Subject: Seven-inch FPV quadcopter for search and rescue teams

Hello,

We equip volunteer search and rescue teams. We need a first-person-view quadcopter in the seven-inch propeller class, the size our pilots train on. It flies ahead to look, then takes first-aid kits, radios or water to people whom the team can't reach quickly. We expect to order 1,000 a year.

It has to carry 3.2 kg strapped under the body, plus one of our six-cell packs (22.2 V, 0.9 kg, XT60 plug). With all that on board, full thrust should be at least 1.8 times the total weight, so that the pilot can still climb out of trouble. Without its battery the craft should weigh no more than 700 g. With propellers and aerials fitted, it must go into a case measuring 460 x 420 x 190 mm inside.

The pilot flies by the picture. The camera must tilt by hand from level to at least 35 degrees upward and stay where it is set. Our ground stations use 915 MHz for control and 5.8 GHz analogue for video.

The craft must accept the spares we already hold: circuit boards on the 30.5 mm square hole pattern, motors with four M3 screws on a 19 mm circle, and cameras 19 mm wide.

It will be used outdoors in dry weather, from grass, gravel and dusty tracks. Hard landings are normal, and the arms suffer most. A volunteer must be able to change a broken arm in the field with hand tools and no soldering.

We are aiming at 420 euros each, without battery. How and where the pieces are made is up to you.

Regards,
Equipment purchasing

---

**What has to be lifted**

At the mass limit the craft, pack and load weigh 0.7 + 0.9 + 3.2 = 4.8 kg, or 47 N. The brief wants 1.8 times that, which is 21.2 N a rotor, so I design each motor mount for 22 N. I allow 550 g for the craft itself. My sum, with both straps, the leads and the parts on the boards, comes nearer 720 g, so I use that for hovering: 4.82 kg over four rotors is 11.8 N each.

**Where the discs leave room**

Seven-inch propellers sweep 178 mm. A square layout with 196 mm between motors would be more compact, but its discs would reach to 9 mm from the centre line, and the nose posts stand at 16.5 mm. The blades would hit them. I therefore set the motors 238 mm apart across the craft and 196 mm fore and aft. The discs then stop 30 mm from the centre line, the body fits between them, and neighbouring discs clear each other by 18 mm.

The body is a narrow stack. A 3 mm base plate and a 3 mm centre plate clamp the arms. Eight 35 mm standoffs carry a 2 mm top plate. The battery sits on top on a rubber pad, and the load hangs below. Its strap passes through the 6 mm tunnel between base and centre plate, so both heavy items stay near the middle. The pack's strap passes under the top plate and is glued to its underside, so that it can't slip along or get lost. Both straps are 20 mm wide and belong to the craft; the model shows the load's strap closed on the base plate and the pack's strap open, both without their free ends. The bay holds the boards, whose screws end 22 mm above the deck, and the camera, whose lens reaches 32 mm when it is tilted fully up.

**Arms at this price**

A frame cut in one piece would save screws, but one broken arm would scrap it. I use four separate arms. Each widens to a head with two close-fitting M3 holes and butts against its neighbour on the centre line, so that it can't slew. All holes go straight through, so one shape turned over serves every corner.

The arm is 12.5 mm wide and 6 mm thick. At 24 N, the propeller's estimated best, the end of the narrow part sees 24 x 107 / 75 = 34 MPa. In flight strength is no problem, since either laminate bears about 100 MPa or more, but stiffness is. Over those 107 mm, carbon laminate at about 50 GPa bends 0.8 mm under 22 N. Phenolic laminate, at about 8.3 GPa, would bend 22 x 107³ / (3 x 8300 x 225) = 4.8 mm. Carbon sheet costs several times as much, and there are eleven routed pieces in each craft. The price aim decides for phenolic in the plates. In the arms its softness would be the main risk, as a craft shaken out of control can fall on someone. The four arms are therefore routed from carbon, at more cost and about 10 g.

Routing suits flat plates at 1,000 sets a year: it needs no tooling, only inside corners that a cutter can reach. That is why the slots for the camera plates have relieved ends.

**Motor and blade**

I estimate that the three-bladed propeller lifts 24 N for 0.27 N m at 22,000 rpm. This needs a thrust stand. Thrust and torque scale together, so hovering takes 0.27 x 11.8 / 24 = 0.13 N m.

A 28 x 10 mm stator wound for 1300 rpm/V gives 7.3 mN m per ampere. That makes 0.2 N m at 27 A continuous and 0.33 N m at 45 A peak, so both cases fit without gearing. I buy the wound stators, magnets, bearings and small hardware, and make the other four pieces. The base is turned in 6061 aluminium and the bell cap in 7075. The rotor ring is mild steel, because it must carry the magnets' flux. The shaft is hardened 420 stainless.

The shaft runs in two 4 x 9 x 4 mm bearings. An O-ring under the shaft collar preloads both bearings with about 25 N. Propeller lift passes through an M2 end screw into the lower bearing and its shoulder, on top of that preload: 49 N on about 2 mm² of thread is 24 MPa.

The propellers are injection moulded in glass-filled nylon. With 2,000 of each hand a year and a twisted aerofoil to repeat, two moulds are justified. The bores are reamed so that they centre on the ground shaft.

**Camera, aerials and printed pieces**

The camera sits between two 2.5 mm plates, on a pivot screw and a second screw in an arc slot. The slot ends set 0 and 40 degrees, and friction holds the angle. Under plain washers the four screws would have to be slackened with a key for each tilt. Curved spring washers press with about 10 N under each head instead, and the nylon patches on the threads keep that setting. Each screw grips on two faces, 6 mm from the pivot or about 2 mm round it. With a friction of 0.2 the camera turns at 4 x 0.2 x 10 x (6 + 2) = 64 N mm, which is 3 N at the front of the lens. Its own weight makes less than 2 N mm.

The video aerial leans back 30 degrees, so it stands upright when the craft cruises 30 degrees nose-down. The control dipole lies across the tail, more than 14 mm below the blades. The tail holder and the radio shelf have slits, tunnels and a leaning pocket. Moulds for these would need slides, so at 1,000 a year I print both in nylon powder.

**Current and wires**

Hovering takes 4 x 0.13 N m x 1,600 rad/s = 830 W at the shafts, or about 45 A from the pack with losses. The 60 A plug carries that. Full throttle takes 2,490 W, already 112 A before losses, so it is for seconds only.

The speed controller has 40 V transistors against 25.2 V from a full pack. Its 35 V capacitor is bonded into a cradle on the radio shelf. Since the board floats on grommets, two fine-stranded leads with relief loops join them.

Three leads from each motor run along the top of the arm under tape. The receiver's harness is taped to the lead sleeve on one rear arm, which keeps its loop out of the propeller. Sockets of different voltage have different pole counts, so no plug fits the wrong rail.

**Building and mending**

The standoff screws stand in the base plate as pins. The arms go over them, then the centre plate with its press nuts and stack screws. Lips, standoffs and motors follow. Next come the speed controller, with motor and battery leads soldered, and the flight controller. The radio shelf, tail holder and camera cage go in before the top plate, with the pack's strap glued under it, closes the bay. The load's strap then goes round the base plate. Propellers go on last, after a test without them.

To change an arm, the volunteer cuts the tape, takes out four motor screws and two root screws from below, and slides the arm outward. The motor stays on its leads, so nothing is unsoldered.

**Against the brief**

The model that follows doesn't have a touchdown stop for its propellers or keeper loops on its straps yet and is about 20 g too heavy, and all three hold up its release.

- Load of 3.2 kg, and thrust of 1.8 times the weight: to be tested. The estimate is 4 x 24 / 47.3 = 2.03.
- Mass up to 700 g: missed by my sum, and to be weighed. The solid pieces come to about 640 g and the two straps to 40 g. The leads add 30 g: 1.7 m at 11 g a metre, 0.23 m at 41 g a metre, and 2 g of thin ones. The parts on the two boards add about 10 g. That makes 720 g, which exceeds my own 550 g allowance, and the limit by 20 g. At least that much must still come off. I look first to the plates, the steel screws and the load's strap, and have yet to work out what each can give.
- Case of 460 x 420 x 190 mm: met, at 416 x 380 x 168 mm over propellers and aerial.
- Camera tilt from level to 35 degrees: the range is met, at 0 to 40 degrees. By the sum above, a push of 3 N tilts it by hand. The setting of its screws is to be found by test, and its hold in hard landings is to be tested.
- Pack voltage and plug, radio bands, board pattern, motor circle and camera width: met, with parts for 25.2 V or more, an XT60 plug, 915 MHz and analogue 5.8 GHz units, holes 30.5 mm square, four M3 holes on 19 mm and a 19 mm camera bay.
- Arm change with hand tools and no soldering: met. Fresh tape and thread lock are needed.
- Hard landings, grass, gravel and dry, dusty ground: to be tested. The boards are open, and the bearings have only their shields. Without a load the blades turn 37 mm above the ground, so longer grass calls for legs or a starting mat, and the buyer has to be asked which.
- 420 euros: not costed. Prices for the bought units, the made pieces and the assembly work have to be added up before release. Phenolic sheet, one arm shape for four corners, and printed holders without moulds serve it; carbon arms don't.

The weak spots are these. With about 80 g at its end, a phenolic arm would ring near √(4600 / 0.08) / 2π = 38 Hz, which may disturb the flight controller. The carbon arm rings near √(27,500 / 0.08) / 2π = 93 Hz, and may still do so. I would not release loaded flight before testing that. Loaded endurance is short: at 45 A, each ampere-hour lasts 80 seconds. The speed controller needs moving air and must not be loaded on a bench without a fan. Its program isn't written yet: it must cut the current back when the board gets hot, but never below 27 A a motor. That would leave 0.2 N m against the 0.13 N m of hovering, enough to steer with the full load. Whether the board can bear 27 A a motor in warm air is to be tested. There is no fuse, and pulling the plug is the only isolation. A crash can short the pack, so whether its lead needs a fuse that still passes full throttle must be settled first. There is no landing gear either, so the craft comes down on its load. It can topple beside the people it serves, and stopping the propellers at touchdown is missed: the flight controller needs a trigger that acts there and never in the air, and this has to be worked out in trials. At full thrust the load pulls 3.2 x 9.81 x 2.03 = 64 N and could drop on someone, so I buy its strap for 500 N. Both straps are still to be tested, well above that pull. A loose strap end could reach the blades, which pass 30 mm from the centre line, so the pilot must tuck both free ends under the tightened straps before each flight. A keeper loop on each strap, to hold its end there, isn't in the model yet and has to be added.

design.py (build123d, millimetres) builds the pieces and their assembly, and ends with product, the parts list, where each made piece names the folder of its shop programs. Its other words: bodies: what moves as one, the first standing still; joins: how the copies of a body hold; joints: a tree, each at 0 in the pose drawn; holds_by: the pair that keeps a setting, or hand, or load; flexible: thin and springy; stops: copies that meet at the end of a range; cables: drawn only; order: each copy with the way it comes from, and how far; show: about six seconds of the product at work; in_place: wound, tied or threaded where it sits; yearly: how many are made in a year; spec: the ratings, loads, sizes and flows of such a product; drives: what moves each axis; tools: tool points with their payload; balances: it walks, flies, swims or balances. Part 1 of 2:

FILE: design.py
"""Seven-inch FPV quadcopter, without its battery. The nose points to -y."""
import math

from build123d import *


# ---------------------------------------------------------------- layout
MOTOR_X, MOTOR_Y = 119, 98
ARM_ANGLE = 33
FRONT_BLADE, REAR_BLADE = -30, 20  # where the first blade of the rotors at +x points
CORNERS = [(1, 1), (-1, 1), (-1, -1), (1, -1)]
SIDES = (1, -1)

BUTTON_D, BUTTON_H = 5.7, 1.65  # ISO 7380 M3
BASE_T, ARM_T, CENTRE_T, TOP_T, PAD_T = 3, 6, 3, 2, 2
FRONT_LIP_T, REAR_LIP_T, CHEEK_T = 2.5, 1.5, 2.5
STANDOFF_L = 35
Z_BASE = BUTTON_H
Z_ARM = Z_BASE + BASE_T
Z_CENTRE = Z_ARM + ARM_T
Z_DECK = Z_CENTRE + CENTRE_T
Z_TOP = Z_DECK + STANDOFF_L
Z_PAD = Z_TOP + TOP_T

M3_CLEAR, M2_CLEAR = 3.2, 2.2
M3_CLOSE = 3.05  # the two screws of an arm locate it on the centre plate; the base plate only clamps
NUT_HOLE, NUT_D, NUT_H = 4.2, 5.6, 1.5  # broaching nut M3 for laminate
FRONT_POST, MID_POST, REAR_POST = (16.5, -91.5), (10, 35.5), (11.5, 101)
ARM_NUT = (21.5, 24.5)
STACK_PITCH, SMALL_STACK_PITCH = 30.5, 20  # the two standard board patterns
FRONT_POSTS = [(s * FRONT_POST[0], FRONT_POST[1]) for s in SIDES]
MID_POSTS = [(a * MID_POST[0], b * MID_POST[1]) for a, b in CORNERS]
REAR_POSTS = [(s * REAR_POST[0], REAR_POST[1]) for s in SIDES]
POSTS = MID_POSTS + FRONT_POSTS + REAR_POSTS
ARM_NUTS = [(a * ARM_NUT[0], b * ARM_NUT[1]) for a, b in CORNERS]
STACK = [(a * STACK_PITCH / 2, b * STACK_PITCH / 2) for a, b in CORNERS]

# ---------------------------------------------------------------- plates: corners are (x, y, radius), of one half where the plate is symmetric
TOP_HALF = [(6.5, -93.5, 5), (10.5, -101, 3), (16, -101, 5), (21.5, -95, 5), (21.5, -88.5, 5), (16.3, -83, 4), (16.3, -48, 12), (17.2, -43, 12),
            (17.2, -35, 6), (14.8, -30, 6), (14.8, 23, 6), (17, 28, 6), (17, 37, 20), (14.7, 57, 40), (14.7, 82, 10), (16.8, 89, 10),
            (15.4, 97, 10), (15.4, 105, 3.8), (7.6, 105, 3.8), (7.6, 97.5, 3)]
TOP_FRONT_WINDOW = [(0, -82.5, 1.6), (4.7, -78.5, 1.6), (4.7, -52, 1.6), (0, -48, 1.6)]
TOP_REAR_WINDOW = [(0, 41, 2), (8.7, 47, 1.6), (4.7, 76.5, 4.5)]
TOP_TAIL_WINDOW = [(8, 86, 1.6), (7, 90.5, 1.6), (0, 93, 6)]
PAD_SIZE, PAD_R = (26.5, 64.5), 1.5
GRIP_PITCH, GRIP_DEPTH, GRIP_GROOVES = 2, 0.4, 31  # two sets of grooves cross to its diamond grip
STRAP_W, STRAP_T, BUCKLE = 20, 1.5, (3, 24, 6)
LOAD_LOOP, PACK_LOOP = (21.8, BASE_T), (14.9, TOP_T + PAD_T)  # half the width, and the height, of what each strap is closed on

CENTRE_HALF = [(0, -111, 12), (16, -107.5, 3), (20.5, -95, 4), (20.5, -89, 4), (16, -80, 8), (16, -48, 8), (26, -29, 4), (26, -22, 6), (21, -8, 20),
               (21, 8, 20), (26, 22, 6), (26, 29, 4), (15, 48, 8), (14.5, 92, 8), (16, 97, 4), (16, 106, 4)]
CENTRE_WINDOWS = [((0, -88), 18, 10), ((0, 37), 22, 10), ((0, 82), 22, 10)]  # centre, length, width
CENTRE_HOLES, VENT_D = [(0, -55), (0, 0)], 10
BASE_HALF = [(4, -38, 4), (6, -42, 3), (16, -42, 4), (26, -29, 4), (26, -21, 6), (20.5, -7, 20),
             (20.5, 7, 20), (26, 21, 6), (26, 29, 4), (16, 42, 4), (6, 42, 3), (4, 38, 4)]
KEY_HOLE = 6.2  # lets the stack screws through the base plate
FRONT_LIP_HALF = [(0, -112, 12), (8, -109.5, 20), (17, -109, 3), (21.8, -94.5, 4), (21, -86, 3), (12, -86, 3), (8, -93, 4)]
FRONT_LIP_WINDOW = ((0, -101), 14, 6)
REAR_LIP_HALF = [(5, 98, 3), (7.5, 95.5, 2), (16, 95.5, 3), (16, 106, 3), (7, 109, 6)]

# The arm lies along x with its motor at the origin.
ARM_HALF_W = 6.25
ARM_TIP = [(-26, ARM_HALF_W, 20), (-15.5, 9, 8), (-11, 14.2, 4), (-5, 14.2, 5), (0, 12.3, 8), (8, 14.5, 6), (26.5, 3.4, 3)]
ARM_ROOT = [(-107, ARM_HALF_W, 4), (-113, 7.8, 8), (-118.5, 12.3, 3)]  # it widens to the clamped head
BUTT_PLAY = 0.04  # the heads of a left and a right arm butt on the centre line, so that neither can slew
ARM_HEAD = [(19.6, 18.8, 3), (13, 25, 6), (BUTT_PLAY / 2, 22, 1), (BUTT_PLAY / 2, 39, 1), (9.8, 42, 4)]  # in the frame's coordinates
ARM_WINDOW = [(12.5, -6.5, 1.6), (23, 0, 1.6), (12.5, 6.5, 1.6)]
MOTOR_PCD, SHAFT_WELL = 19, 8  # standard motor foot: four M3 on a 19 mm circle

# The camera plates stand by tabs; their outline is (y, height above the centre plate, radius).
CAMERA_W = 19  # standard micro camera bay
TAB_L, TAB_PLAY, TAB_RELIEF = 6, 0.2, 1.7
UPPER_TAB, LOWER_TABS = -89, (-101, -73)
CHEEK_X = (CAMERA_W + CHEEK_T) / 2
CHEEK = [(-108, 0, 1), (-66, 0, 1), (-66, 10, 4), (-78, 15, 5), (-77, 29, 5), (-79, STANDOFF_L, 1), (-97, STANDOFF_L, 1), (-110.5, 11, 6)]
CHEEK_SLOTS, CHEEK_SLOT_L = [(-99, 8), (-96, 17), (-89, 27)], 6  # for other cameras
CAMERA_Y, CAMERA_Z, CAMERA_TILT, CAMERA_MOST = -87, 26, 15, 40
LOCK_RADIUS = 6  # a second screw runs in an arc slot, whose ends limit the tilt
CAMERA_FRONT, CAMERA_BACK, LENS_FRONT, LENS_D = 6.5, 6, 21.5, 15.5
COVER_SCREWS, COVER_SCREW_D = 14.6, 1.8  # pitch and head of the screws in the corners of the camera's front cover

STANDOFF_D, STANDOFF_WAIST, STANDOFF_END = 6, 5.5, 8
STANDOFF_TAP, STANDOFF_DRILL = 7, 9.5  # depths

# ---------------------------------------------------------------- motor 2810, 1300 rpm/V; heights from the top of the arm
FOOT_D, FOOT_T, SCALLOP_AT, SCALLOP_R = 27, 4, 14, 6
SHOULDER_D, TUBE_D, TUBE_TOP, TUBE_BORE = 13, 11, 18, 7.8
BEARING_BORE, BEARING_D, BEARING_W, BALL_CIRCLE, BALL_D = 4, 9, 4, 6.5, 1.6  # 684ZZ
BEARING_SEAT = BEARING_D + 0.02  # the rings are bonded with retaining compound for 175 C, since warm aluminium lets go of a press fit
LOWER_BEARING, UPPER_BEARING = 2.5, TUBE_TOP - BEARING_W
STATOR_D, STATOR_H, STATOR_Z, SLOTS, COIL_END = 28, 10, 7.5, 12, 1.5
BELL_D, RING_BORE, RING_Z, RING_H = 34, 32, 5.5, 14
POLES, AIR_GAP, MAGNET_ARC, BOND = 14, 0.25, 19.5, 0.03
# Behind the magnets the ring is 1.4 thick, so that its iron stays under 1.7 T. It is counterbored for the cap, and its mouth leads the magnets in
YOKE_BORE, SEAT_DEPTH, MOUTH_D, MOUTH_L = 31.2, 2.2, 32.4, 1.6
RING_TOP = RING_Z + RING_H
SPIGOT_Z, SPIGOT_BORE, RING_PRESS, PRESS = STATOR_Z + STATOR_H, 30.2, 0.08, 0.03
SPIGOT_NOSE = RING_BORE - 0.2  # the lead-in of the press fit
TOOTH_W, TOOTH_H, TOOTH_D = 1.5, 0.8, YOKE_BORE - 0.2  # teeth on the cap's spigot set the magnets' pitch
CAP_RIM, CAP_UNDER, CAP_TOP, CAP_SEAT_D = 20.8, 21.5, 26, 13
SPOKES, SPOKE_W, WINDOW_IN, WINDOW_OUT, WINDOW_R = 9, 1.5, 7.5, 15, 1.3
SHAFT_D, COLLAR_D, SHAFT_TOP, THREAD_Z, THREAD_PITCH = 5, 7, 42, 33.5, 0.8  # standard M5 propeller shaft
JOURNAL_D, SEAT_D, LAND_D, RELIEF_D, RELIEF_W = BEARING_BORE - 0.01, SHAFT_D + PRESS, SHAFT_D - 0.02, 3.9, 1.8
# The end screw seats on the shaft, not on the balls. An O-ring under the collar takes up the stack's scatter and preloads both bearings with about 25 N
SHAFT_END, SHIM_D, SHIM_T, CORD, CORD_ROOM, ROOT_R = LOWER_BEARING, 6.5, 0.3, 1.5, 1.25, 0.5
COLLAR_Z = TUBE_TOP + SHIM_T + CORD_ROOM
END_TAP, END_DRILL, CENTRE_D = 5.4, 7.2, 2.4
WASHER_T = 0.3  # the camera's curved spring washers, of 0.2 sheet, are drawn as plain rings of their pressed height

# Propeller 7 x 4 x 3, turning anticlockwise. Rows: radius, trailing edge y and z, leading edge y and z, thickness.
HUB_D, HUB_H, HUB_BORE, BLADES = 14, 8, SHAFT_D, 3  # the bore is reamed, and centres on the shaft's ground land
BLADE_ROOT = [(5.4, -4.2, 2, 4.2, 4.9, 5.6), (6.6, -4.8, 1.9, 4.8, 5.2, 5.4), (7.3, -4.8, 1.9, 4.8, 5.5, 4.5), (8.3, -5.1, 1.8, 5.1, 5.8, 3.9),
              (10, -5.7, 1.5, 5.8, 6.3, 3.5)]  # it flares into the hub
BLADE = BLADE_ROOT + [(13, -6.7, 1.1, 7, 6.8, 3.1), (18, -7.8, 0.6, 8.5, 7.1, 2.6), (26, -8.2, 0.4, 9.8, 7.2, 2.2), (36, -7.4, 0.8, 10.6, 7.2, 1.85),
                      (46, -6.4, 1.6, 10.9, 7.1, 1.6), (56, -5.5, 2.6, 10.5, 6.9, 1.45), (66, -4.5, 3.4, 9.6, 6.7, 1.3), (76, -3.5, 4.1, 8.1, 6.5, 1.2),
                      (83, -2.9, 4.6, 6.7, 6.3, 1.15), (86.5, -2.6, 4.9, 5.3, 6.2, 1.1), (89, -2.4, 5.2, 0.8, 5.7, 1)]
# At 22,000 rpm a propeller lifts about 24 N for 0.27 N m, and each blade pulls 450 N at its root: 15 MPa on 30 mm2.
TRAILING_EDGE, CAMBER, DRAFT = 0.35, 0.035, 0.6

# ---------------------------------------------------------------- boards and radios
BOARD_T, BOARD_HOLE, BOARD_R = 1.6, 4, 3
ESC_SIZE, FC_SIZE = (44.5, 39), (37, 37)
ESC_TAB_W, ESC_FRONT, ESC_REAR = 27, -24, 26.5  # tabs for the socket and for the battery leads
GROMMET_D, GROMMET_FLANGE = 6, 3
Z_ESC = Z_DECK + NUT_H + GROMMET_FLANGE
Z_FC = Z_ESC + BOARD_T + 2 * GROMMET_FLANGE
PHASE_X, PHASE_YS, PHASE_PAD = 20.4, (12.5, 7.5, 2.5), (2.9, 4)  # the motor pads
LEAD_X = 19.8
BATTERY_PAD, BATTERY_PAD_SIZE, BATTERY_HOLE = (9.6, 22.6), (6.4, 6.6), 3.9  # the leads are soldered through
SH_DEPTH, SH_H, SH_OUT = 4.25, 2.9, 2  # JST SH, 1 mm pitch
SH_INSET = 0.7
# Sockets: x, y of the mouth, the way it faces (0 is -y), poles. Each rail has its own pole counts: battery 8, 12 V 5, and 5 V 4 or 6.
FC_EDGE, ESC_EDGE = FC_SIZE[0] / 2 - SH_INSET, -ESC_FRONT - SH_INSET
ESC_SOCKET = (-4, -ESC_EDGE, 0, 8)
FC_SOCKETS = {"esc": (-4, -FC_EDGE, 0, 8), "camera": (6.5, -FC_EDGE, 0, 4), "video": (-6, FC_EDGE, 180, 5), "radio": (6, FC_EDGE, 180, 4),
              "spare": (FC_EDGE, -5.5, 90, 4), "serial": (FC_EDGE, 5.5, 90, 6)}

RADIO_SIZE, RADIO_X, RADIO_Y, RADIO_Z = (21, 26.5, 11), 17.5, 52, 26.5
RADIO_SCREWS = 16
SHELF_SIZE, SHELF_LEG_D = (44, 24, 2), 7
CRADLE_Y, CRADLE_W, CRADLE_L = RADIO_Y + 3, 20, 10  # the capacitor's cradle, with a leg of the shelf at each corner
SHELF_LEGS = [(a * CRADLE_W / 2, CRADLE_Y + b * CRADLE_L / 2) for a, b in CORNERS]
INSERT_D, INSERT_L = 4, 4
ANCHOR_Y, ANCHOR_Z, ANCHOR_L, ANCHOR_BAR = 52, 40, 7, 3  # the battery leads are tied to a post on the shelf
TIE_W, TIE_T = 2.5, 1

CAN_D, CAN_L, CAN_OVER, BED_T = 12.5, 20, 0.5, 0.5
CRADLE_BORE, CRADLE_FLOOR, CRADLE_ROOF, CRADLE_PLAY = CAN_D + CAN_OVER + 2 * BED_T, 1, 1.5, 0.3
CAN_Y, CAN_Z = CRADLE_Y - CAN_L / 2, Z_DECK + CRADLE_FLOOR + CRADLE_BORE / 2
# The can stays with the frame while the board floats on its grommets, so its cropped legs are spliced to two finely stranded 20 AWG leads.
# Each rises in a relief loop from a plated hole in the board's tongue; 0.1 mm of travel bends its 0.08 mm strands by about 15 MPa
LEG_D, LEG_PITCH, LEG_L, SPLICE_D, SPLICE_L = 0.6, 5, 2.5, 2.3, 4
CAN_LEAD_D, LOOP_R, LOOP_RISE = 1.8, 6.5, 70
TONGUE_W, TONGUE_END, CAN_PAD_Y, CAN_PAD, CAN_HOLE = 11, 29, 27.4, 2, 1.2

# ---------------------------------------------------------------- tail; the holder's origin lies between the rear standoffs, on the centre plate
SLEEVE_BORE, SLEEVE_D, SLEEVE_SLIT = STANDOFF_D - 0.1, 8.3, 1  # the slit lets a sleeve spring on to its standoff
WING_Z, WING_T, WING_EYE = 17.7, 3.3, (22.5, 1)
WING = [(13, 3.8, 0.5), (13, -22, 0.5), (15, -22, 1), (25.8, -2, 3), (25.8, 3.8, 2.8)]
WING_WINDOWS = [[(16, 2, 0.4), (16, -2.5, 0.4), (19.5, 2, 0.4)], [(15.8, -5.5, 0.4), (15.8, -15, 0.4), (21.5, -3.5, 0.4), (19.5, -1.5, 0.4)]]
WEB_X, WEB_T = 7, 2
WEB = [(1, 0, 0.3), (6, 0, 1), (18.5, 4, 0.5), (18.5, 9, 1), (16.4, 15.6, 0.5), (4.2, 22.6, 0.5), (1, 22.6, 0.5)]
AERIAL_AT, AERIAL_LEAN, MOUNT_T, SMA_D, SMA_HOLE, SMA_AF = (10.3, 19), 30, 2.5, 6.35, 6.5, 8  # SMA bulkhead, 1/4-36
SMA_PITCH, SMA_END, SMA_HEXAGON = 0.706, 11, 2  # the socket's hexagon lies in a pocket
STALK_END = 136  # where the video aerial's cap begins
DIPOLE_AT, DIPOLE_SPAN, DIPOLE_BAR, CLIP_L, CLIP_D = (20.5, 6.5), 146, 4, 48, 6.6
CLIP_MOUTH, BARB_L = 3.4, 7  # only the clips' outer ends catch, so that 25 N pushes the dipole in
PLUG_AT, PLUG_LEAN, PLUG_TWIST = (-11, 113, 64), (-23, -15), -20
XT60, XT60_PINS, COVER_L = (15.8, 8.3, 16), 7.2, 8.5  # XT60 plug: plus at the square end (-x), minus at the chamfered end (+x)

# ---------------------------------------------------------------- leads; places along an arm are measured from its motor
PHASE_D, PHASE_PITCH, BATTERY_LEAD_D, SIGNAL_D = 2.3, 2.6, 4.2, 0.9
BOOT_AT, BOOT_L, TAPE_AT, TAPE_L, WRAP_AT, WRAP_L, BAND_L = -23.5, 11, -53, 47, -101, 25, 9.5
BOOT_Z, TAPE_Z, WRAP_Z, WRAP_RISE = 1.8, 1.3, 5, 7
WRAP_SECTION, TAPE_T = (11, 4.4), 0.25
SEAM = 0.3  # width and depth of the seams on bought cases

UP = (Align.CENTER, Align.CENTER, Align.MIN)
DOWN = (Align.CENTER, Align.CENTER, Align.MAX)


# ================================================================ sketch helpers
def outline(corners):
    """A closed outline with a radius at each corner."""
    with BuildSketch() as sketch:
        Polygon(*[c[:2] for c in corners], align=None)
        for x, y, radius in corners:
            fillet(sketch.vertices().sort_by_distance((x, y, 0))[0], radius)
    face = sketch.face()
    return face if face.normal_at().Z > 0 else -face


def both_halves(half):
    return half + [(-x, y, r) for x, y, r in reversed(half) if x]


def turned(points):
    """The half section (radius, height) of a round piece."""
    with BuildSketch(Plane.XZ) as sketch:
        Polygon(*points, align=None)
    return sketch.sketch


def tab_slot():
    """The slot for a camera plate's tab, with its corners relieved for the cutter."""
    with BuildSketch() as sketch:
        Rectangle(CHEEK_T + TAB_PLAY, TAB_L + TAB_PLAY)
        with GridLocations(0, TAB_L + TAB_PLAY - TAB_RELIEF, 1, 2):
            SlotCenterToCenter(CHEEK_T + TAB_PLAY + 0.2, TAB_RELIEF)
    return sketch.sketch


def on_arm(x, y):
    """A place of the frame in the coordinates of the arm at +x, +y."""
    p = Vector(x - MOTOR_X, y - MOTOR_Y).rotate(Axis.Z, -ARM_ANGLE)
    return p.X, p.Y


def point_of(d, angle=140):
    """The length of a drill's point."""
    return d / 2 / math.tan(math.radians(angle / 2))


# ================================================================ frame
def make_arm():
    side, head = ARM_ROOT[1::-1] + ARM_TIP, [(*on_arm(x, y), r) for x, y, r in ARM_HEAD]
    with BuildPart() as arm:
        with BuildSketch():
            add(outline(side + [(x, -y, r) for x, y, r in ARM_TIP[::-1] + ARM_ROOT] + head))
            add(outline(ARM_WINDOW), mode=Mode.SUBTRACT)
            Circle(SHAFT_WELL / 2, mode=Mode.SUBTRACT)
            with PolarLocations(MOTOR_PCD / 2, 4, 45):
                Circle(M3_CLEAR / 2, mode=Mode.SUBTRACT)
            with Locations(on_arm(*MID_POST), on_arm(*ARM_NUT)):
                Circle(M3_CLOSE / 2, mode=Mode.SUBTRACT)
        extrude(amount=ARM_T)
    return arm.part


def make_base_plate():
    with BuildPart() as plate:
        with BuildSketch():
            add(outline(both_halves(BASE_HALF)))
            Circle(VENT_D / 2, mode=Mode.SUBTRACT)
            with Locations(MID_POSTS + ARM_NUTS):
                Circle(M3_CLEAR / 2, mode=Mode.SUBTRACT)
            with Locations(STACK):
                Circle(KEY_HOLE / 2, mode=Mode.SUBTRACT)
        extrude(amount=BASE_T)
    return plate.part


def make_centre_plate():
    with BuildPart() as plate:
        with BuildSketch():
            add(outline(both_halves(CENTRE_HALF)))
            for centre, length, width in CENTRE_WINDOWS:
                with Locations(centre):
                    SlotOverall(length, width, rotation=90, mode=Mode.SUBTRACT)
            with Locations(CENTRE_HOLES):
                Circle(VENT_D / 2, mode=Mode.SUBTRACT)
            with Locations(FRONT_POSTS + REAR_POSTS + SHELF_LEGS):
                Circle(M3_CLEAR / 2, mode=Mode.SUBTRACT)
            with Locations(MID_POSTS):
                Circle(M3_CLOSE / 2, mode=Mode.SUBTRACT)
            with Locations(ARM_NUTS + STACK):
                Circle(NUT_HOLE / 2, mode=Mode.SUBTRACT)
            with GridLocations(SMALL_STACK_PITCH, SMALL_STACK_PITCH, 2, 2):
                Circle(M2_CLEAR / 2, mode=Mode.SUBTRACT)
            with Locations([(s * CHEEK_X, y) for s in SIDES for y in LOWER_TABS]):
                add(tab_slot(), mode=Mode.SUBTRACT)
        extrude(amount=CENTRE_T)
    return plate.part


def make_top_plate():
    with BuildPart() as plate:
        with BuildSketch():
            add(outline(both_halves(TOP_HALF)))
            for window in (TOP_FRONT_WINDOW, TOP_REAR_WINDOW, TOP_TAIL_WINDOW):
                add(outline(both_halves(window)), mode=Mode.SUBTRACT)
            with Locations(POSTS):
                Circle(M3_CLEAR / 2, mode=Mode.SUBTRACT)
            with Locations([(s * CHEEK_X, UPPER_TAB) for s in SIDES]):
                add(tab_slot(), mode=Mode.SUBTRACT)
        extrude(amount=TOP_T)
    return plate.part


def make_front_lip():
    centre, length, width = FRONT_LIP_WINDOW
    with BuildPart() as lip:
        with BuildSketch():
            add(outline(both_halves(FRONT_LIP_HALF)))
            with Locations(centre):
                SlotOverall(length, width, mode=Mode.SUBTRACT)
            with Locations(FRONT_POSTS):
                Circle(M3_CLEAR / 2, mode=Mode.SUBTRACT)
        extrude(amount=FRONT_LIP_T)
    return lip.part


def make_rear_lip():
    with BuildPart() as lip:
        with BuildSketch():
            add(outline(both_halves(REAR_LIP_HALF)))
            with Locations(REAR_POSTS):
                Circle(M3_CLEAR / 2, mode=Mode.SUBTRACT)
        extrude(amount=REAR_LIP_T)
    return lip.part


def make_camera_plate():
    tabs = [(y, 0, CENTRE_T - 0.2) for y in LOWER_TABS] + [(UPPER_TAB, STANDOFF_L, TOP_T - 0.1)]
    with BuildPart() as plate:
        with BuildSketch():
            add(outline(CHEEK))
            for y, edge, height in tabs:
                with Locations((y, edge)):
                    RectangleRounded(TAB_L, 2 * height, 0.5)
                    with GridLocations(TAB_L + TAB_RELIEF, 0, 2, 1):
                        Circle(TAB_RELIEF / 2, mode=Mode.SUBTRACT)
            with Locations((CAMERA_Y, CAMERA_Z - Z_DECK)):
                Circle(M2_CLEAR / 2, mode=Mode.SUBTRACT)
            with BuildLine(mode=Mode.PRIVATE) as sweep:
                CenterArc((CAMERA_Y, CAMERA_Z - Z_DECK), LOCK_RADIUS, 90, -CAMERA_MOST)
            SlotArc(sweep.edge(), M2_CLEAR, mode=Mode.SUBTRACT)
            with Locations(CHEEK_SLOTS):
                SlotOverall(CHEEK_SLOT_L, M2_CLEAR, rotation=-CAMERA_TILT, mode=Mode.SUBTRACT)
        extrude(amount=CHEEK_T)
    return plate.part


def make_standoff():
    r, waist, edge = STANDOFF_D / 2, STANDOFF_WAIST / 2, 0.3
    half = [(0, STANDOFF_DRILL + point_of(2.5)), (1.25, STANDOFF_DRILL), (1.25, STANDOFF_TAP), (1.5, STANDOFF_TAP), (1.5, 0), (r - edge, 0), (r, edge),
            (r, STANDOFF_END), (waist, STANDOFF_END + 1)]
    with BuildPart() as standoff:
        revolve(turned(half + [(x, STANDOFF_L - z) for x, z in reversed(half)]))
    return standoff.part


def make_battery_pad():
    reach = sum(PAD_SIZE) / math.sqrt(2)
    with BuildPart() as pad:
        with BuildSketch():
            RectangleRounded(*PAD_SIZE, PAD_R)
        extrude(amount=PAD_T)
        for way in SIDES:
            with BuildSketch(Plane.XZ.rotated((0, 0, 45 * way)).offset(-reach / 2)), Locations((0, PAD_T)), GridLocations(GRIP_PITCH, 0, GRIP_GROOVES, 1):
                RegularPolygon(GRIP_DEPTH, 4)
            extrude(amount=reach, mode=Mode.SUBTRACT)
    return pad.part


def make_tail_holder():
    """Carries both aerials."""
    mount = Plane(Pos(0, *AERIAL_AT) * Rot(-AERIAL_LEAN, 0, 0))
    y, z = DIPOLE_AT
    with BuildPart() as holder:
        with Locations((REAR_POST[0], 0)):
            Cylinder(SLEEVE_D / 2, STANDOFF_L, align=UP)
        with BuildSketch(Plane.XY.offset(WING_Z)):
            add(outline(WING))
            for window in WING_WINDOWS:
                add(outline(window), mode=Mode.SUBTRACT)
        extrude(amount=WING_T)
        with Locations((*WING_EYE, WING_Z)):  # an eye for a cable tie
            Cylinder(2.6, WING_T + 1, align=UP)
            Cylinder(M2_CLEAR / 2, WING_T + 1, align=UP, mode=Mode.SUBTRACT)
        with BuildSketch(Plane.YZ.offset(WEB_X)):
            add(outline(WEB))
        extrude(amount=WEB_T)
        with BuildSketch(Plane.XY.offset(z - 1)):  # the stay of the dipole's clip
            Polygon((REAR_POST[0], 2), (REAR_POST[0] + 3, 2), (CLIP_L / 2 - 1, y - 2), (CLIP_L / 2 - 4, y - 2), align=None)
        extrude(amount=2)
        with BuildSketch(Plane.YZ.offset(WEB_X - 1)), Locations(DIPOLE_AT):
            Circle(CLIP_D / 2)
        extrude(amount=CLIP_L / 2 - WEB_X + 1)
        with BuildSketch(Plane.YZ), Locations(DIPOLE_AT):
            Circle(DIPOLE_BAR / 2 + 0.05)
            Polygon((0, CLIP_MOUTH / 2), (0, -CLIP_MOUTH / 2), (1.8, -CLIP_MOUTH / 2), (3.6, -2.4), (3.6, 2.4), (1.8, CLIP_MOUTH / 2), align=None)
        extrude(amount=CLIP_L, mode=Mode.SUBTRACT)
        with BuildSketch(Plane.YZ), Locations(DIPOLE_AT):
            Rectangle(CLIP_D, DIPOLE_BAR, align=(Align.MIN, Align.CENTER))
        extrude(amount=CLIP_L / 2 - BARB_L, mode=Mode.SUBTRACT)
        with Locations((REAR_POST[0], 0)):
            Cylinder(SLEEVE_BORE / 2, STANDOFF_L, align=UP, mode=Mode.SUBTRACT)
            Box(SLEEVE_SLIT, SLEEVE_D, STANDOFF_L, align=(Align.CENTER, Align.MAX, Align.MIN), mode=Mode.SUBTRACT)
            Cone(SLEEVE_BORE / 2 + 0.4, SLEEVE_BORE / 2, 0.8, align=UP, mode=Mode.SUBTRACT)  # lead-in
        mirror(about=Plane.YZ)
        with BuildSketch(mount):
            Rectangle(2 * WEB_X + 1, 13)
            Circle(SMA_HOLE / 2, mode=Mode.SUBTRACT)
        extrude(amount=-MOUNT_T - SMA_HEXAGON)
        with BuildSketch(mount.offset(-MOUNT_T)):
            RegularPolygon(SMA_AF / 2 + 0.1, 6, major_radius=False)
        extrude(amount=-SMA_HEXAGON, mode=Mode.SUBTRACT)
    return holder.part


def make_radio_shelf():
    """Carries both radios, and the capacitor in a cradle between them"""
    width, depth, thick = SHELF_SIZE
    height, axis = RADIO_Z - Z_DECK, CAN_Z - Z_DECK
    roof, saddle = axis + CRADLE_BORE / 2 + CRADLE_ROOF, ANCHOR_Z - BATTERY_LEAD_D / 2 - Z_DECK
    legs = [(x, y - RADIO_Y) for x, y in SHELF_LEGS]
    with BuildPart() as shelf:
        with BuildSketch(Plane.XY.offset(height)):
            RectangleRounded(width, depth, 3)
            Rectangle(CRADLE_BORE, depth, mode=Mode.SUBTRACT)  # way for the leads, and air for the can
            with GridLocations(2 * RADIO_X, RADIO_SCREWS, 2, 2):
                Circle(M2_CLEAR / 2 + 0.1, mode=Mode.SUBTRACT)
        extrude(amount=-thick)
        with Locations((0, CRADLE_Y - RADIO_Y)):
            Box(CRADLE_W, CRADLE_L, height, align=UP)
            Box(2 * (RADIO_X - CRADLE_PLAY) - RADIO_SIZE[0], CRADLE_L, roof, align=UP)
        with Locations(legs):
            Cylinder(SHELF_LEG_D / 2, height - thick, align=UP)
            Cylinder(INSERT_D / 2, INSERT_L + 2, align=UP, mode=Mode.SUBTRACT)
        with Locations((0, ANCHOR_Y - RADIO_Y, roof)):
            Box(2 * BATTERY_LEAD_D, ANCHOR_L, saddle - roof, align=UP)
        with Locations((0, ANCHOR_Y - RADIO_Y, saddle - ANCHOR_BAR)):
            Box(2 * BATTERY_LEAD_D, TIE_W + 0.5, TIE_T + 0.6, align=DOWN, mode=Mode.SUBTRACT)
        with BuildSketch(Plane.XZ), Locations((0, axis)):
            Circle(CRADLE_BORE / 2)
        extrude(amount=depth / 2, both=True, mode=Mode.SUBTRACT)
    return shelf.part


# ================================================================ motor
def make_motor_base():
    seat, bore, tube, edge = BEARING_SEAT / 2, TUBE_BORE / 2, TUBE_D / 2 - BOND, 0.3
    with BuildPart() as base:
        revolve(turned([(seat + edge, 0), (FOOT_D / 2, 0), (FOOT_D / 2, FOOT_T - edge), (FOOT_D / 2 - edge, FOOT_T), (SHOULDER_D / 2, FOOT_T),
                        (SHOULDER_D / 2, STATOR_Z), (tube, STATOR_Z), (tube, TUBE_TOP - edge), (tube - edge, TUBE_TOP), (seat + edge, TUBE_TOP),
                        (seat, TUBE_TOP - edge), (seat, UPPER_BEARING), (bore, UPPER_BEARING), (bore, LOWER_BEARING + BEARING_W),
                        (seat, LOWER_BEARING + BEARING_W), (seat, edge)]))
        with BuildSketch():
            with PolarLocations(SCALLOP_AT, 4):  # the leads leave through one of these
                Circle(SCALLOP_R)
            with PolarLocations(MOTOR_PCD / 2, 4, 45):
                Circle(1.5)  # M3
        extrude(amount=FOOT_T, mode=Mode.SUBTRACT)
    return base.part


def cap_window():
    half = 180 / SPOKES
    apex = SPOKE_W / 2 / math.sin(math.radians(half))
    flank = Vector(BELL_D, 0).rotate(Axis.Z, half)
    with BuildSketch() as sketch:
        Circle(WINDOW_OUT)
        Circle(WINDOW_IN, mode=Mode.SUBTRACT)
        Polygon((apex, 0), (apex + flank.X, -flank.Y), (apex + flank.X, flank.Y), align=None, mode=Mode.INTERSECT)
        fillet(sketch.vertices(), WINDOW_R)
    return sketch.sketch


def make_bell_cap():
    r, spigot, bore, edge = BELL_D / 2, (RING_BORE + RING_PRESS) / 2, SHAFT_D / 2, 0.3
    with BuildPart() as cap:
        revolve(turned([(bore, CAP_UNDER + edge), (bore + edge, CAP_UNDER), (10, CAP_UNDER), (SPIGOT_BORE / 2, RING_TOP - 0.3), (SPIGOT_BORE / 2, SPIGOT_Z),
                        (SPIGOT_NOSE / 2, SPIGOT_Z), (spigot, SPIGOT_Z + 2 * edge), (spigot, RING_TOP), (r, RING_TOP), (r, CAP_RIM - edge), (r - edge, CAP_RIM),
                        (WINDOW_OUT + edge, CAP_RIM), (CAP_SEAT_D / 2 + 0.5, CAP_TOP - 0.5), (CAP_SEAT_D / 2, CAP_TOP), (bore, CAP_TOP)]))
        with BuildSketch(Plane.XY.offset(CAP_TOP)), PolarLocations(0, SPOKES):
            add(cap_window())
        extrude(amount=SPIGOT_Z - CAP_TOP, mode=Mode.SUBTRACT)
        with BuildSketch(Plane.XY.offset(SPIGOT_Z)):
            with PolarLocations(SPIGOT_BORE / 2, POLES):
                Rectangle(RING_BORE - SPIGOT_BORE, TOOTH_W)
            Circle(TOOTH_D / 2, mode=Mode.INTERSECT)
            Circle(SPIGOT_BORE / 2, mode=Mode.SUBTRACT)
        extrude(amount=-TOOTH_H)
    return cap.part


def make_rotor_ring():
    """The finished bell is balanced with a dab of epoxy putty on the bare land under the magnets"""
    r, seat, yoke, step, edge = BELL_D / 2, RING_BORE / 2, YOKE_BORE / 2, RING_H - SEAT_DEPTH, 0.2
    with BuildPart() as ring:
        revolve(turned([(MOUTH_D / 2, 0), (r - edge, 0), (r, edge), (r, RING_H - edge), (r - edge, RING_H), (seat + edge, RING_H), (seat, RING_H - edge),
                        (seat, step), (yoke, step), (yoke, MOUTH_L)]))
    return ring.part


def make_motor_shaft():
    journal, seat, land, r, edge = JOURNAL_D / 2, SEAT_D / 2, LAND_D / 2, SHAFT_D / 2, 0.3
    relief = THREAD_Z - RELIEF_W
    with BuildPart() as shaft:
        with BuildSketch(Plane.XZ) as half:
            Polygon((0, SHAFT_END + END_DRILL + point_of(1.6)), (0.8, SHAFT_END + END_DRILL), (0.8, SHAFT_END + END_TAP),
                    (1, SHAFT_END + END_TAP), (1, SHAFT_END), (journal - edge, SHAFT_END), (journal, SHAFT_END + edge),
                    (journal, COLLAR_Z), (COLLAR_D / 2, COLLAR_Z), (COLLAR_D / 2, CAP_UNDER), (seat, CAP_UNDER), (seat, CAP_TOP - 0.5),
                    (land, CAP_TOP), (land, relief), (RELIEF_D / 2, relief), (RELIEF_D / 2, THREAD_Z), (r, THREAD_Z), (r, SHAFT_TOP - 0.5),
                    (r - 0.5, SHAFT_TOP), (CENTRE_D / 2, SHAFT_TOP), (0, SHAFT_TOP - point_of(CENTRE_D, 60)), align=None)
            for corner in ((journal, COLLAR_Z), (RELIEF_D / 2, relief), (RELIEF_D / 2, THREAD_Z)):
                fillet(half.vertices().sort_by_distance(corner)[0], ROOT_R)
        revolve()
    return shaft.part


def make_o_ring():
    with BuildPart() as ring:
        Torus((BEARING_BORE + CORD) / 2, CORD / 2)
    return ring.part


def make_magnet():
    with BuildPart() as magnet:
        with BuildSketch(Plane.XZ), Locations((STATOR_D / 2 + AIR_GAP, 0)):
            Rectangle((YOKE_BORE - STATOR_D) / 2 - AIR_GAP - BOND, STATOR_H, align=Align.MIN)
        revolve(axis=Axis.Z, revolution_arc=MAGNET_ARC)
    return magnet.part


def stator_section():
    with BuildSketch() as sketch:
        Circle(STATOR_D / 2)
        Circle(STATOR_D / 2 - 1.1, mode=Mode.SUBTRACT)
        with PolarLocations(STATOR_D / 2, SLOTS, 180 / SLOTS):
            Rectangle(4, 1.5, mode=Mode.SUBTRACT)
        with PolarLocations(10, SLOTS):
            Rectangle(6.4, 2.2)
        Circle(7.3)
        Circle(TUBE_D / 2, mode=Mode.SUBTRACT)
    return sketch.sketch


def make_stator_core():
    with BuildPart() as core:
        extrude(stator_section(), amount=STATOR_H)
    return core.part


def make_winding():
    with BuildPart() as coil:
        for radius, width in ((7.6, 3.8), (12.3, 6)):
            with BuildSketch(Plane.YZ.offset(radius)), Locations((0, STATOR_H / 2)):
                RectangleRounded(width, STATOR_H + 2 * COIL_END, 1.5)
        loft()
    with BuildPart() as winding:
        with PolarLocations(0, SLOTS):
            add(coil.part)
        with BuildSketch(Plane.XY.offset(-0.3)):  # the links from coil to coil
            Circle(8.8)
            Circle(8, mode=Mode.SUBTRACT)
        extrude(amount=-0.8)
        extrude(stator_section(), amount=STATOR_H, mode=Mode.SUBTRACT)
    return winding.part


def make_tube(outside, inside, length):
    with BuildPart() as tube:
        Cylinder(outside / 2, length, align=UP)
        Hole(inside / 2)
    return tube.part


def make_bearing_inner():
    with BuildPart() as ring:
        add(make_tube(5.6, BEARING_BORE, BEARING_W))
        with Locations((0, 0, BEARING_W / 2)):  # the raceway
            Torus(BALL_CIRCLE / 2, BALL_D / 2 + 0.02, mode=Mode.SUBTRACT)
    return ring.part


def make_bearing_outer():
    with BuildPart() as ring:
        revolve(turned([(3.7, 0), (BEARING_D / 2, 0), (BEARING_D / 2, BEARING_W), (3.7, BEARING_W), (3.7, BEARING_W - 0.3), (2.85, BEARING_W - 0.3), (2.85, 0.3), (3.7, 0.3)]))
        with Locations((0, 0, BEARING_W / 2)):  # the row of balls, drawn as one ring
            Torus(BALL_CIRCLE / 2, BALL_D / 2)
    return ring.part


def camber_line(row, t):
    """The point at t along a blade's chord, from the trailing edge. A section lies on the cylinder of its radius; the two at the ends are flat."""
    radius, y0, z0, y1, z1, _ = row
    y = y0 + (y1 - y0) * t
    x = math.sqrt(radius ** 2 - (y0 if row in (BLADE[0], BLADE[-1]) else y) ** 2)
    return Vector(x, y, z0 + (z1 - z0) * t + 4 * CAMBER * (y1 - y0) * t * (1 - t))


def blade_section(row):
    """An aerofoil with the thickness form of the NACA four-digit series: a round nose and a thin trailing edge."""
    points = []
    for k in range(-8, 9):
        s = 1 - math.cos(k * math.pi / 16)  # from the nose
        form = 2.969 * math.sqrt(s) - 1.26 * s - 3.516 * s ** 2 + 2.843 * s ** 3 - 1.036 * s ** 4
        thick = (row[5] - 0.3 * TRAILING_EDGE) * form + TRAILING_EDGE * s
        points.append(camber_line(row, 1 - s) + Vector(0, 0, math.copysign(thick / 2, k)))
    skin = Edge.make_spline(points, parameters=list(range(len(points))))
    return Wire([skin, Edge.make_line(points[-1], points[0])])


def make_propeller_anticlockwise():
    lean = math.tan(math.radians(DRAFT)) * HUB_H
    blade = Solid.make_loft([blade_section(row) for row in BLADE])
    with BuildPart() as propeller:
        Cone(HUB_D / 2, HUB_D / 2 - lean, HUB_H, align=UP, rotation=(0, 0, 180 / BLADES))
        fillet(propeller.edges().sort_by(Axis.Z)[-1], 0.5)
        with PolarLocations(0, BLADES):
            add(blade)
        Hole(HUB_BORE / 2)
    return propeller.part


def make_propeller_clockwise():
    with BuildPart() as propeller:
        add(make_propeller_anticlockwise())
        mirror(about=Plane.XZ, mode=Mode.REPLACE)
    return propeller.part


# ================================================================ boards
def make_speed_controller():
    with BuildPart() as board:
        with BuildSketch() as sketch:
            RectangleRounded(*ESC_SIZE, BOARD_R)
            with Locations((0, (ESC_FRONT + ESC_REAR) / 2)):
                RectangleRounded(ESC_TAB_W, ESC_REAR - ESC_FRONT, 1)
            RectangleRounded(TONGUE_W, TONGUE_END, 1, align=(Align.CENTER, Align.MIN))
            for a, b in CORNERS:
                fillet(sketch.vertices().sort_by_distance((a * ESC_TAB_W / 2, b * ESC_SIZE[1] / 2, 0))[0], 1.5)
            for side in SIDES:
                fillet(sketch.vertices().sort_by_distance((side * TONGUE_W / 2, ESC_REAR, 0))[0], 1)
            with Locations(STACK):
                Circle(BOARD_HOLE / 2, mode=Mode.SUBTRACT)
            with Locations([(s * BATTERY_PAD[0], BATTERY_PAD[1]) for s in SIDES]):
                Circle(BATTERY_HOLE / 2, mode=Mode.SUBTRACT)
            with Locations([(s * LEG_PITCH / 2, CAN_PAD_Y) for s in SIDES]):
                Circle(CAN_HOLE / 2, mode=Mode.SUBTRACT)
        extrude(amount=BOARD_T)
    return board.part


def make_flight_controller():
    with BuildPart() as board:
        with BuildSketch():
            RectangleRounded(*FC_SIZE, BOARD_R)
            with Locations(STACK):
                Circle(BOARD_HOLE / 2, mode=Mode.SUBTRACT)
        extrude(amount=BOARD_T)
    return board.part


def make_grommet():
    r, neck, low, high = GROMMET_D / 2, BOARD_HOLE / 2, -GROMMET_FLANGE, BOARD_T + GROMMET_FLANGE
    with BuildPart() as grommet:
        revolve(turned([(1.52, low), (r - 0.5, low), (r, low + 0.5), (r, 0), (neck, 0), (neck, BOARD_T), (r, BOARD_T), (r, high - 0.5), (r - 0.5, high), (1.52, high)]))
    return grommet.part


def plug_tongue(poles, grip=0.0):
    """The section of a JST SH plug across its way in, with its key."""
    with BuildSketch(Plane.XZ) as sketch:
        with Locations((0, SH_H / 2)):
            Rectangle(poles + 0.6 + grip, 1.8 + grip)
        with Locations((0, SH_H / 2 - 0.45)):
            Rectangle(poles + 1.2, 0.9)
    return sketch.sketch


def make_socket(poles):
    with BuildPart() as socket:
        Box(poles + 2, SH_DEPTH, SH_H, align=(Align.CENTER, Align.MIN, Align.MIN))
        extrude(plug_tongue(poles), amount=-3, mode=Mode.SUBTRACT)
    return socket.part


def make_plug(poles):
    with BuildPart() as plug:
        extrude(plug_tongue(poles, PRESS), amount=-3)
        with Locations((0, 0, SH_H / 2)):
            Box(poles + 1.6, SH_OUT, 2.5, align=(Align.CENTER, Align.MAX, Align.CENTER))
    return plug.part


def make_lead_end():
    with BuildPart() as end:  # the tinned end of a motor lead in its bead of solder
        Box(*PHASE_PAD, 2.1, align=UP)
        fillet(end.edges().filter_by_position(Axis.Z, 0.1, 3), 1.2)
    return end.part


def make_capacitor():
    with BuildPart() as capacitor:
        with BuildSketch(Plane.XZ):
            Circle(CAN_D / 2)
        extrude(amount=-CAN_L)
        fillet(capacitor.edges().filter_by(GeomType.CIRCLE), 0.8)
        with BuildSketch(Plane.XZ), GridLocations(LEG_PITCH, 0, 2, 1):
            Circle(LEG_D / 2)
        extrude(amount=LEG_L)
    return capacitor.part


def make_capacitor_bed():
    """Silicone that fills the gap between the can and its cradle"""
    with BuildPart() as bed:
        with BuildSketch(Plane.XZ):
            Circle(CRADLE_BORE / 2)
            Circle(CAN_D / 2, mode=Mode.SUBTRACT)
        extrude(amount=CRADLE_L / 2, both=True)
    return bed.part


# ================================================================ bought units
CAMERA_SOCKET = Pos(0, CAMERA_BACK, 4) * Rot(0, 0, 180)


def make_camera():
    """Looks along -y; the origin lies on its tilt axis."""
    with BuildPart() as camera:
        with BuildSketch(Plane.XZ.offset(-CAMERA_BACK)):
            RectangleRounded(CAMERA_W, CAMERA_W, 1.5)
        extrude(amount=CAMERA_BACK + CAMERA_FRONT)
        fillet(camera.faces().sort_by(Axis.Y)[0].edges(), 0.8)
        with BuildSketch(Plane.XZ.offset(CAMERA_FRONT - 3)):  # the seam of its front cover
            RectangleRounded(CAMERA_W + 1, CAMERA_W + 1, 1.5)
            RectangleRounded(CAMERA_W - 2 * SEAM, CAMERA_W - 2 * SEAM, 1.5 - SEAM, mode=Mode.SUBTRACT)
        extrude(amount=SEAM, mode=Mode.SUBTRACT)
        with BuildSketch(Plane.XY):
            Polygon((0, -CAMERA_FRONT), (8.5, -CAMERA_FRONT), (7, -CAMERA_FRONT - 2), (7, -11.5), (6, -11.5), (6, -LENS_FRONT + 6), (LENS_D / 2, -LENS_FRONT + 4),
                    (LENS_D / 2, -LENS_FRONT + 1.8), (LENS_D / 2 - SEAM, -LENS_FRONT + 1.5), (LENS_D / 2, -LENS_FRONT + 1.2),
                    (LENS_D / 2, -LENS_FRONT + 0.4), (LENS_D / 2 - 0.4, -LENS_FRONT), (6, -LENS_FRONT), (6, -LENS_FRONT + 1.2), (0, -LENS_FRONT + 1.2), align=None)
        revolve(axis=Axis.Y)
        with Locations(Plane.XZ.offset(CAMERA_FRONT)), GridLocations(COVER_SCREWS, COVER_SCREWS, 2, 2):  # sunk heads with a cross recess
            Cylinder(COVER_SCREW_D / 2 + SEAM, 2 * SEAM, align=DOWN, mode=Mode.SUBTRACT)
            Cylinder(COVER_SCREW_D / 2, 2 * SEAM, align=DOWN)
            for angle in (-45, 45):
                Box(COVER_SCREW_D - 2 * SEAM, SEAM, SEAM, rotation=(0, 0, angle), align=DOWN, mode=Mode.SUBTRACT)
        for side in SIDES:
            with Locations(Plane.YZ.offset(side * (CAMERA_W / 2 - 1.75))), Locations((0, 0), (0, LOCK_RADIUS)):
                Cylinder(1, 3.5, mode=Mode.SUBTRACT)  # M2
        extrude(CAMERA_SOCKET * plug_tongue(4), amount=-3, mode=Mode.SUBTRACT)
    return camera.part


def make_lens():
    with BuildPart() as lens:
        with BuildSketch(Plane.XY):
            with BuildLine():
                Polyline((0, -LENS_FRONT + 0.1), (0, -LENS_FRONT + 1.2), (6, -LENS_FRONT + 1.2), (6, -LENS_FRONT + 0.9), (2, -LENS_FRONT + 0.7))
                RadiusArc((2, -LENS_FRONT + 0.7), (0, -LENS_FRONT + 0.1), 3.7)
            make_face()
        revolve(axis=Axis.Y)
    return lens.part

RADIO_SOCKETS = {1: Pos(RADIO_SIZE[0] / 2, 1, 4) * Rot(0, 0, 90), -1: Pos(-4, RADIO_SIZE[1] / 2, 5) * Rot(0, 0, 180)}  # where the plug enters each radio
MMCX = Pos(1.75 - RADIO_SIZE[0] / 2, -2.3, RADIO_SIZE[2] - 3)


def make_radio_case(side, poles):
    with BuildPart() as case:
        Box(*RADIO_SIZE, align=UP)
        fillet(case.edges().filter_by(Axis.Z), 0.8)
        with GridLocations(0, RADIO_SCREWS, 1, 2):
            Cylinder(1, 4, align=UP, mode=Mode.SUBTRACT)  # M2
        extrude(RADIO_SOCKETS[side] * plug_tongue(poles), amount=-3, mode=Mode.SUBTRACT)
    return case.part


def make_receiver():
    with BuildPart() as unit:
        add(make_radio_case(1, FC_SOCKETS["radio"][3]))
        with BuildSketch(Plane.YZ.offset(RADIO_SIZE[0] / 2 - 1.5)), Locations((0, RADIO_SIZE[2] / 2)):  # the seam of its end cover
            Rectangle(*RADIO_SIZE[1:])
            Rectangle(RADIO_SIZE[1] - 2 * SEAM, RADIO_SIZE[2] - 2 * SEAM, mode=Mode.SUBTRACT)
        extrude(amount=SEAM, mode=Mode.SUBTRACT)
        with Locations((0, 1.5, RADIO_SIZE[2])):  # the seam across its top
            Box(RADIO_SIZE[0], SEAM, SEAM, align=DOWN, mode=Mode.SUBTRACT)
    return unit.part


def make_video_transmitter():
    with BuildPart() as unit:
        add(make_radio_case(-1, FC_SOCKETS["video"][3]))
        with BuildSketch(Plane.XY.offset(RADIO_SIZE[2])), GridLocations(0, 4.6, 1, 5):
            SlotOverall(RADIO_SIZE[0] - 4, 2.4)
        extrude(amount=-3, mode=Mode.SUBTRACT)
        with Locations(MMCX):  # the coaxial socket, in its recess
            Box(3.7, 3.7, 3, align=UP, mode=Mode.SUBTRACT)
            Cylinder(1.2, 2.5, align=DOWN, mode=Mode.SUBTRACT)
    return unit.part


def make_coax_plug():
    with BuildPart() as plug:
        Box(3.5, 3.5, 3.5, align=UP)
        Cylinder(1.2 + PRESS / 2, 2.5, align=DOWN)
        with Locations(Plane.YZ.offset(-2.5)), Locations((0, 1.75)):
            Cylinder(1.3, 1.6)
    return plug.part


def make_aerial_socket():
    with BuildPart() as socket:
        revolve(turned([(0, -SMA_END), (1.7, -SMA_END), (1.7, -7), (2.6, -7), (2.6, -MOUNT_T), (SMA_D / 2, -MOUNT_T), (SMA_D / 2, 8), (0, 8)]))
        with BuildSketch(Plane.XY.offset(-MOUNT_T)):
            RegularPolygon(SMA_AF / 2, 6, major_radius=False)
        extrude(amount=-SMA_HEXAGON)
    return socket.part


def make_nut(across_flats, height, thread):
    with BuildPart() as nut:
        with BuildSketch():
            RegularPolygon(across_flats / 2, 6, major_radius=False)
            Circle(thread / 2, mode=Mode.SUBTRACT)
        extrude(amount=height)
    return nut.part


def make_aerial_plug():
    with BuildPart() as plug:
        with BuildSketch(Plane.XY.offset(3.5)):
            RegularPolygon(SMA_AF / 2, 6, major_radius=False, rotation=30)
        extrude(amount=5.5)
        with Locations((0, 0, 9)):
            Cylinder(3.2, 6.5, align=UP)
        Cylinder(SMA_D / 2, 8, align=UP, mode=Mode.SUBTRACT)
    return plug.part


def make_aerial_stalk():
    with BuildPart() as stalk:
        revolve(turned([(0, 15.5), (3.3, 15.5), (3.3, 25), (2.3, 32), (2.3, 34), (2.1, 34.3), (2.3, 34.6), (2.3, 38), (1.9, 38), (1.9, STALK_END), (0, STALK_END)]))
        with BuildSketch(Plane.XY.offset(16.5)), PolarLocations(4.5, 8):  # the boot's flutes
            Circle(1.5)
        extrude(amount=12, mode=Mode.SUBTRACT)
    return stalk.part


def make_aerial_cap():
    """A collar, a neck that blends into the drum, and a domed top."""
    r, collar, shoulder, top = 7, STALK_END + 1.6, 141, 154
    with BuildPart() as cap:
        with BuildSketch(Plane.XZ) as half:
            corners = [(3.4, STALK_END, 0.6), (3.4, collar, 0.4), (2.9, collar, 0), (2.9, shoulder - 1.8, 2), (r, shoulder, 2.5), (r, top - 0.8, 2.5), (2.5, top, 20)]
            Polygon((0, STALK_END), *[c[:2] for c in corners], (0, top), align=None)
            for x, z, radius in (c for c in corners if c[2]):
                fillet(half.vertices().sort_by_distance((x, z))[0], radius)
        revolve()
    return cap.part


def make_dipole():
    end, tip = DIPOLE_SPAN / 2, 1.9
    with BuildPart() as dipole:
        with BuildSketch(Plane.XY):
            with BuildLine():
                Polyline((end - tip, tip), (end - 8, tip), (end - 14.5, 1.6), (end - 14.5, 0.95), (CLIP_L / 2 + 1.5, 0.95),
                         (CLIP_L / 2, DIPOLE_BAR / 2), (0, DIPOLE_BAR / 2), (0, 0), (end, 0))
                CenterArc((end - tip, 0), tip, 0, 90)  # the round end of its cap
            make_face()
        revolve(axis=Axis.X)
        mirror(about=Plane.YZ)
        with Locations((0, -1.5)):  # the feed block, between the holder's clips
            Box(2 * WEB_X - 2.2, 8, 5)
    return dipole.part


def xt60_section(shrink=0.0):
    with BuildSketch() as sketch:
        Rectangle(XT60[0] - 2 * shrink, XT60[1] - 2 * shrink)
        chamfer(sketch.vertices().group_by(Axis.X)[-1], 2.4 - shrink / 2)
    return sketch.sketch


def make_battery_plug():
    with BuildPart() as plug:
        extrude(Pos(0, 0, COVER_L) * xt60_section(), amount=XT60[2])
        extrude(Pos(0, 0, COVER_L + XT60[2]) * xt60_section(0.8), amount=-8, mode=Mode.SUBTRACT)
        with Locations((-1, 0, COVER_L + 4.5)), GridLocations(0, XT60[1], 1, 2):  # finger grips
            Box(9, 0.8, 3, mode=Mode.SUBTRACT)
        with BuildSketch(Plane.XY.offset(COVER_L + 1), Plane.XY.offset(COVER_L + 2.2)):  # two grooves all round
            add(xt60_section(-SEAM))
            add(xt60_section(SEAM), mode=Mode.SUBTRACT)
        extrude(amount=SEAM, mode=Mode.SUBTRACT)
        with GridLocations(XT60_PINS, 0, 2, 1):
            Hole(1.75)
    return plug.part


def make_plug_cover():
    with BuildPart() as cover:
        loft([xt60_section(0.4), Pos(0, 0, COVER_L) * xt60_section()])
        extrude(Pos(0, 0, COVER_L) * xt60_section(), amount=-1)  # its rim
        with BuildSketch(Plane.XZ), Locations((-1, COVER_L / 2 - 0.3)), GridLocations(0, 1.6, 1, 4):
            SlotOverall(7, 0.7)
        extrude(amount=XT60[1] / 2 + 0.2, both=True)
        with GridLocations(XT60_PINS, 0, 2, 1):
            Hole(BATTERY_LEAD_D / 2 + 0.15)
    return cover.part


def make_plug_pin():
    with BuildPart() as pin:
        revolve(turned([(0, 4), (2.1, 4), (2.1, COVER_L), (1.75, COVER_L), (1.75, COVER_L + 14), (1, COVER_L + 15), (0, COVER_L + 15)]))
    return pin.part


def make_sleeve(length, outside, inside):
    with BuildPart() as sleeve:
        with BuildSketch(Plane.YZ):
            RectangleRounded(*outside, 1.4)
            RectangleRounded(*inside, 1.2, mode=Mode.SUBTRACT)
        extrude(amount=length / 2, both=True)
    return sleeve.part


def make_lead_boot():
    return make_sleeve(BOOT_L, (9.6, 2 * BOOT_Z), (3 * PHASE_PITCH + 0.2, PHASE_D + 0.4))


def make_lead_wrap():
    return make_sleeve(WRAP_L, WRAP_SECTION, (3 * PHASE_PITCH + 0.2, PHASE_D + 0.4))


def wound_tape(start, end, turns, wires=0.0):
    """Tape wound round a sleeve and its arm, from start to end along them; wires is the thickness of a harness that it binds to the sleeve's +y flank."""
    width, height = WRAP_SECTION
    with BuildPart() as tape:
        for film, mode in ((turns * TAPE_T, Mode.ADD), (0, Mode.SUBTRACT)):
            for x in (start, end):
                top = WRAP_Z + (height / 2 - x * math.sin(math.radians(WRAP_RISE))) / math.cos(math.radians(WRAP_RISE))
                corners = both_halves([(ARM_HALF_W + film, -ARM_T - film, film + 0.05), (ARM_HALF_W + film, 0.5, 2), (width / 2 + film, top + film, 1 + film)])
                if wires:
                    corners[1:3] = [(width / 2 + wires + film, z, radius) for z, radius in ((0.5, 2), (top + film, wires / 2 + film))]
                with BuildSketch(Plane.YZ.offset(x)):
                    add(outline(corners))
            loft(mode=mode)
    return tape.part


def make_lead_band():
    return wound_tape(-BAND_L / 2, BAND_L / 2, 2)


def make_harness_band():
    """On the arm beside the receiver, the band also binds the receiver's harness to the sleeve's rear flank"""
    return wound_tape(-BAND_L / 2, BAND_L / 2, 2, SIGNAL_D)


def make_harness_tape():
    """Binds the harness on to the sleeve's outer end, so that its loop can't rise into the propeller"""
    return wound_tape(BAND_L / 2, WRAP_L / 2, 1, SIGNAL_D)


def make_lead_tape():
    top, crown, foot, film = 2 * TAPE_Z + 0.1, 1.5 * PHASE_PITCH - 0.1, ARM_HALF_W - 1.4, TAPE_T
    half = [(crown, top), (foot, 0), (ARM_HALF_W - 0.1, 0), (ARM_HALF_W - 0.1, film), (foot + 0.2, film), (crown + 0.2, top + film)]
    with BuildPart() as tape:
        with BuildSketch(Plane.YZ):
            Polygon(*half, *[(-y, z) for y, z in reversed(half)], align=None)
        extrude(amount=TAPE_L / 2, both=True)
    return tape.part


def make_cable_tie():
    """Drawn round both battery leads and the bar of their post"""
    r = BATTERY_LEAD_D / 2
    with BuildPart() as tie:
        with BuildSketch(Plane.XZ):
            for t, mode in ((TIE_T, Mode.ADD), (0, Mode.SUBTRACT)):
                add(outline(both_halves([(2 * r + t, -r - ANCHOR_BAR - t, t + 0.02), (2 * r + t, r + t, r + t)])), mode=mode)
        extrude(amount=TIE_W / 2, both=True)
        with Locations((2 * r + TIE_T + 1.2, 0)):
            Box(3.4, 4.4, 3.6)
    return tie.part


def make_strap(half_width, height):
    """Closed tightly on its plate, without its free end; the origin lies in the middle of the loop"""
    with BuildPart() as strap:
        with BuildSketch(Plane.XZ):
            for t, mode in ((STRAP_T, Mode.ADD), (0, Mode.SUBTRACT)):
                x, z = half_width + t, height / 2 + t
                add(outline(both_halves([(x, -z, t + 0.02), (x, z, t + 0.02)])), mode=mode)
        extrude(amount=STRAP_W / 2, both=True)
        with Locations((half_width + STRAP_T + 1, 0)):
            Box(*BUCKLE)
    return strap.part


def make_pack_strap():
    """Open at the top, with its ends standing up beside the plate"""
    half_width, height = PACK_LOOP
    with BuildPart() as strap:
        add(make_strap(half_width, height))
        Box(2 * half_width, STRAP_W + 2, height, align=UP, mode=Mode.SUBTRACT)
    return strap.part


# ================================================================ fasteners
def make_button_screw(length):
    with BuildPart() as screw:
        with BuildSketch(Plane.XZ):
            with BuildLine():
                Polyline((1.2, BUTTON_H), (0, BUTTON_H), (0, -length), (1.15, -length), (1.5, 0.35 - length), (1.5, 0), (BUTTON_D / 2, 0), (BUTTON_D / 2, 0.25))
                RadiusArc((BUTTON_D / 2, 0.25), (1.2, BUTTON_H), -2.9)
            make_face()
        revolve()
        with BuildSketch(Plane.XY.offset(BUTTON_H)):
            RegularPolygon(1, 6, major_radius=False)
        extrude(amount=-1.1, mode=Mode.SUBTRACT)
    return screw.part


def make_cap_screw(length):
    with BuildPart() as screw:  # ISO 4762 M2
        revolve(turned([(0, -length), (0.75, -length), (1, 0.25 - length), (1, 0), (1.9, 0), (1.9, 1.8), (1.75, 2), (0, 2)]))
        with BuildSketch(Plane.XY.offset(2)):
            RegularPolygon(0.75, 6, major_radius=False)
        extrude(amount=-1.1, mode=Mode.SUBTRACT)
    return screw.part


def make_insert():
    with BuildPart() as insert:
        Cylinder(INSERT_D / 2, INSERT_L, align=DOWN)
        Hole(1.5)
    return insert.part


def make_press_nut():
    """Its knurl, 4.68 across, cuts its own splines in the laminate; only the shank's core is drawn"""
    shank = NUT_HOLE / 2 + PRESS
    with BuildPart() as nut:
        revolve(turned([(1.5, -NUT_H), (shank - 0.3, -NUT_H), (shank, 0.3 - NUT_H), (shank, 0), (NUT_D / 2, 0), (NUT_D / 2, NUT_H), (1.5, NUT_H)]))
    return nut.part
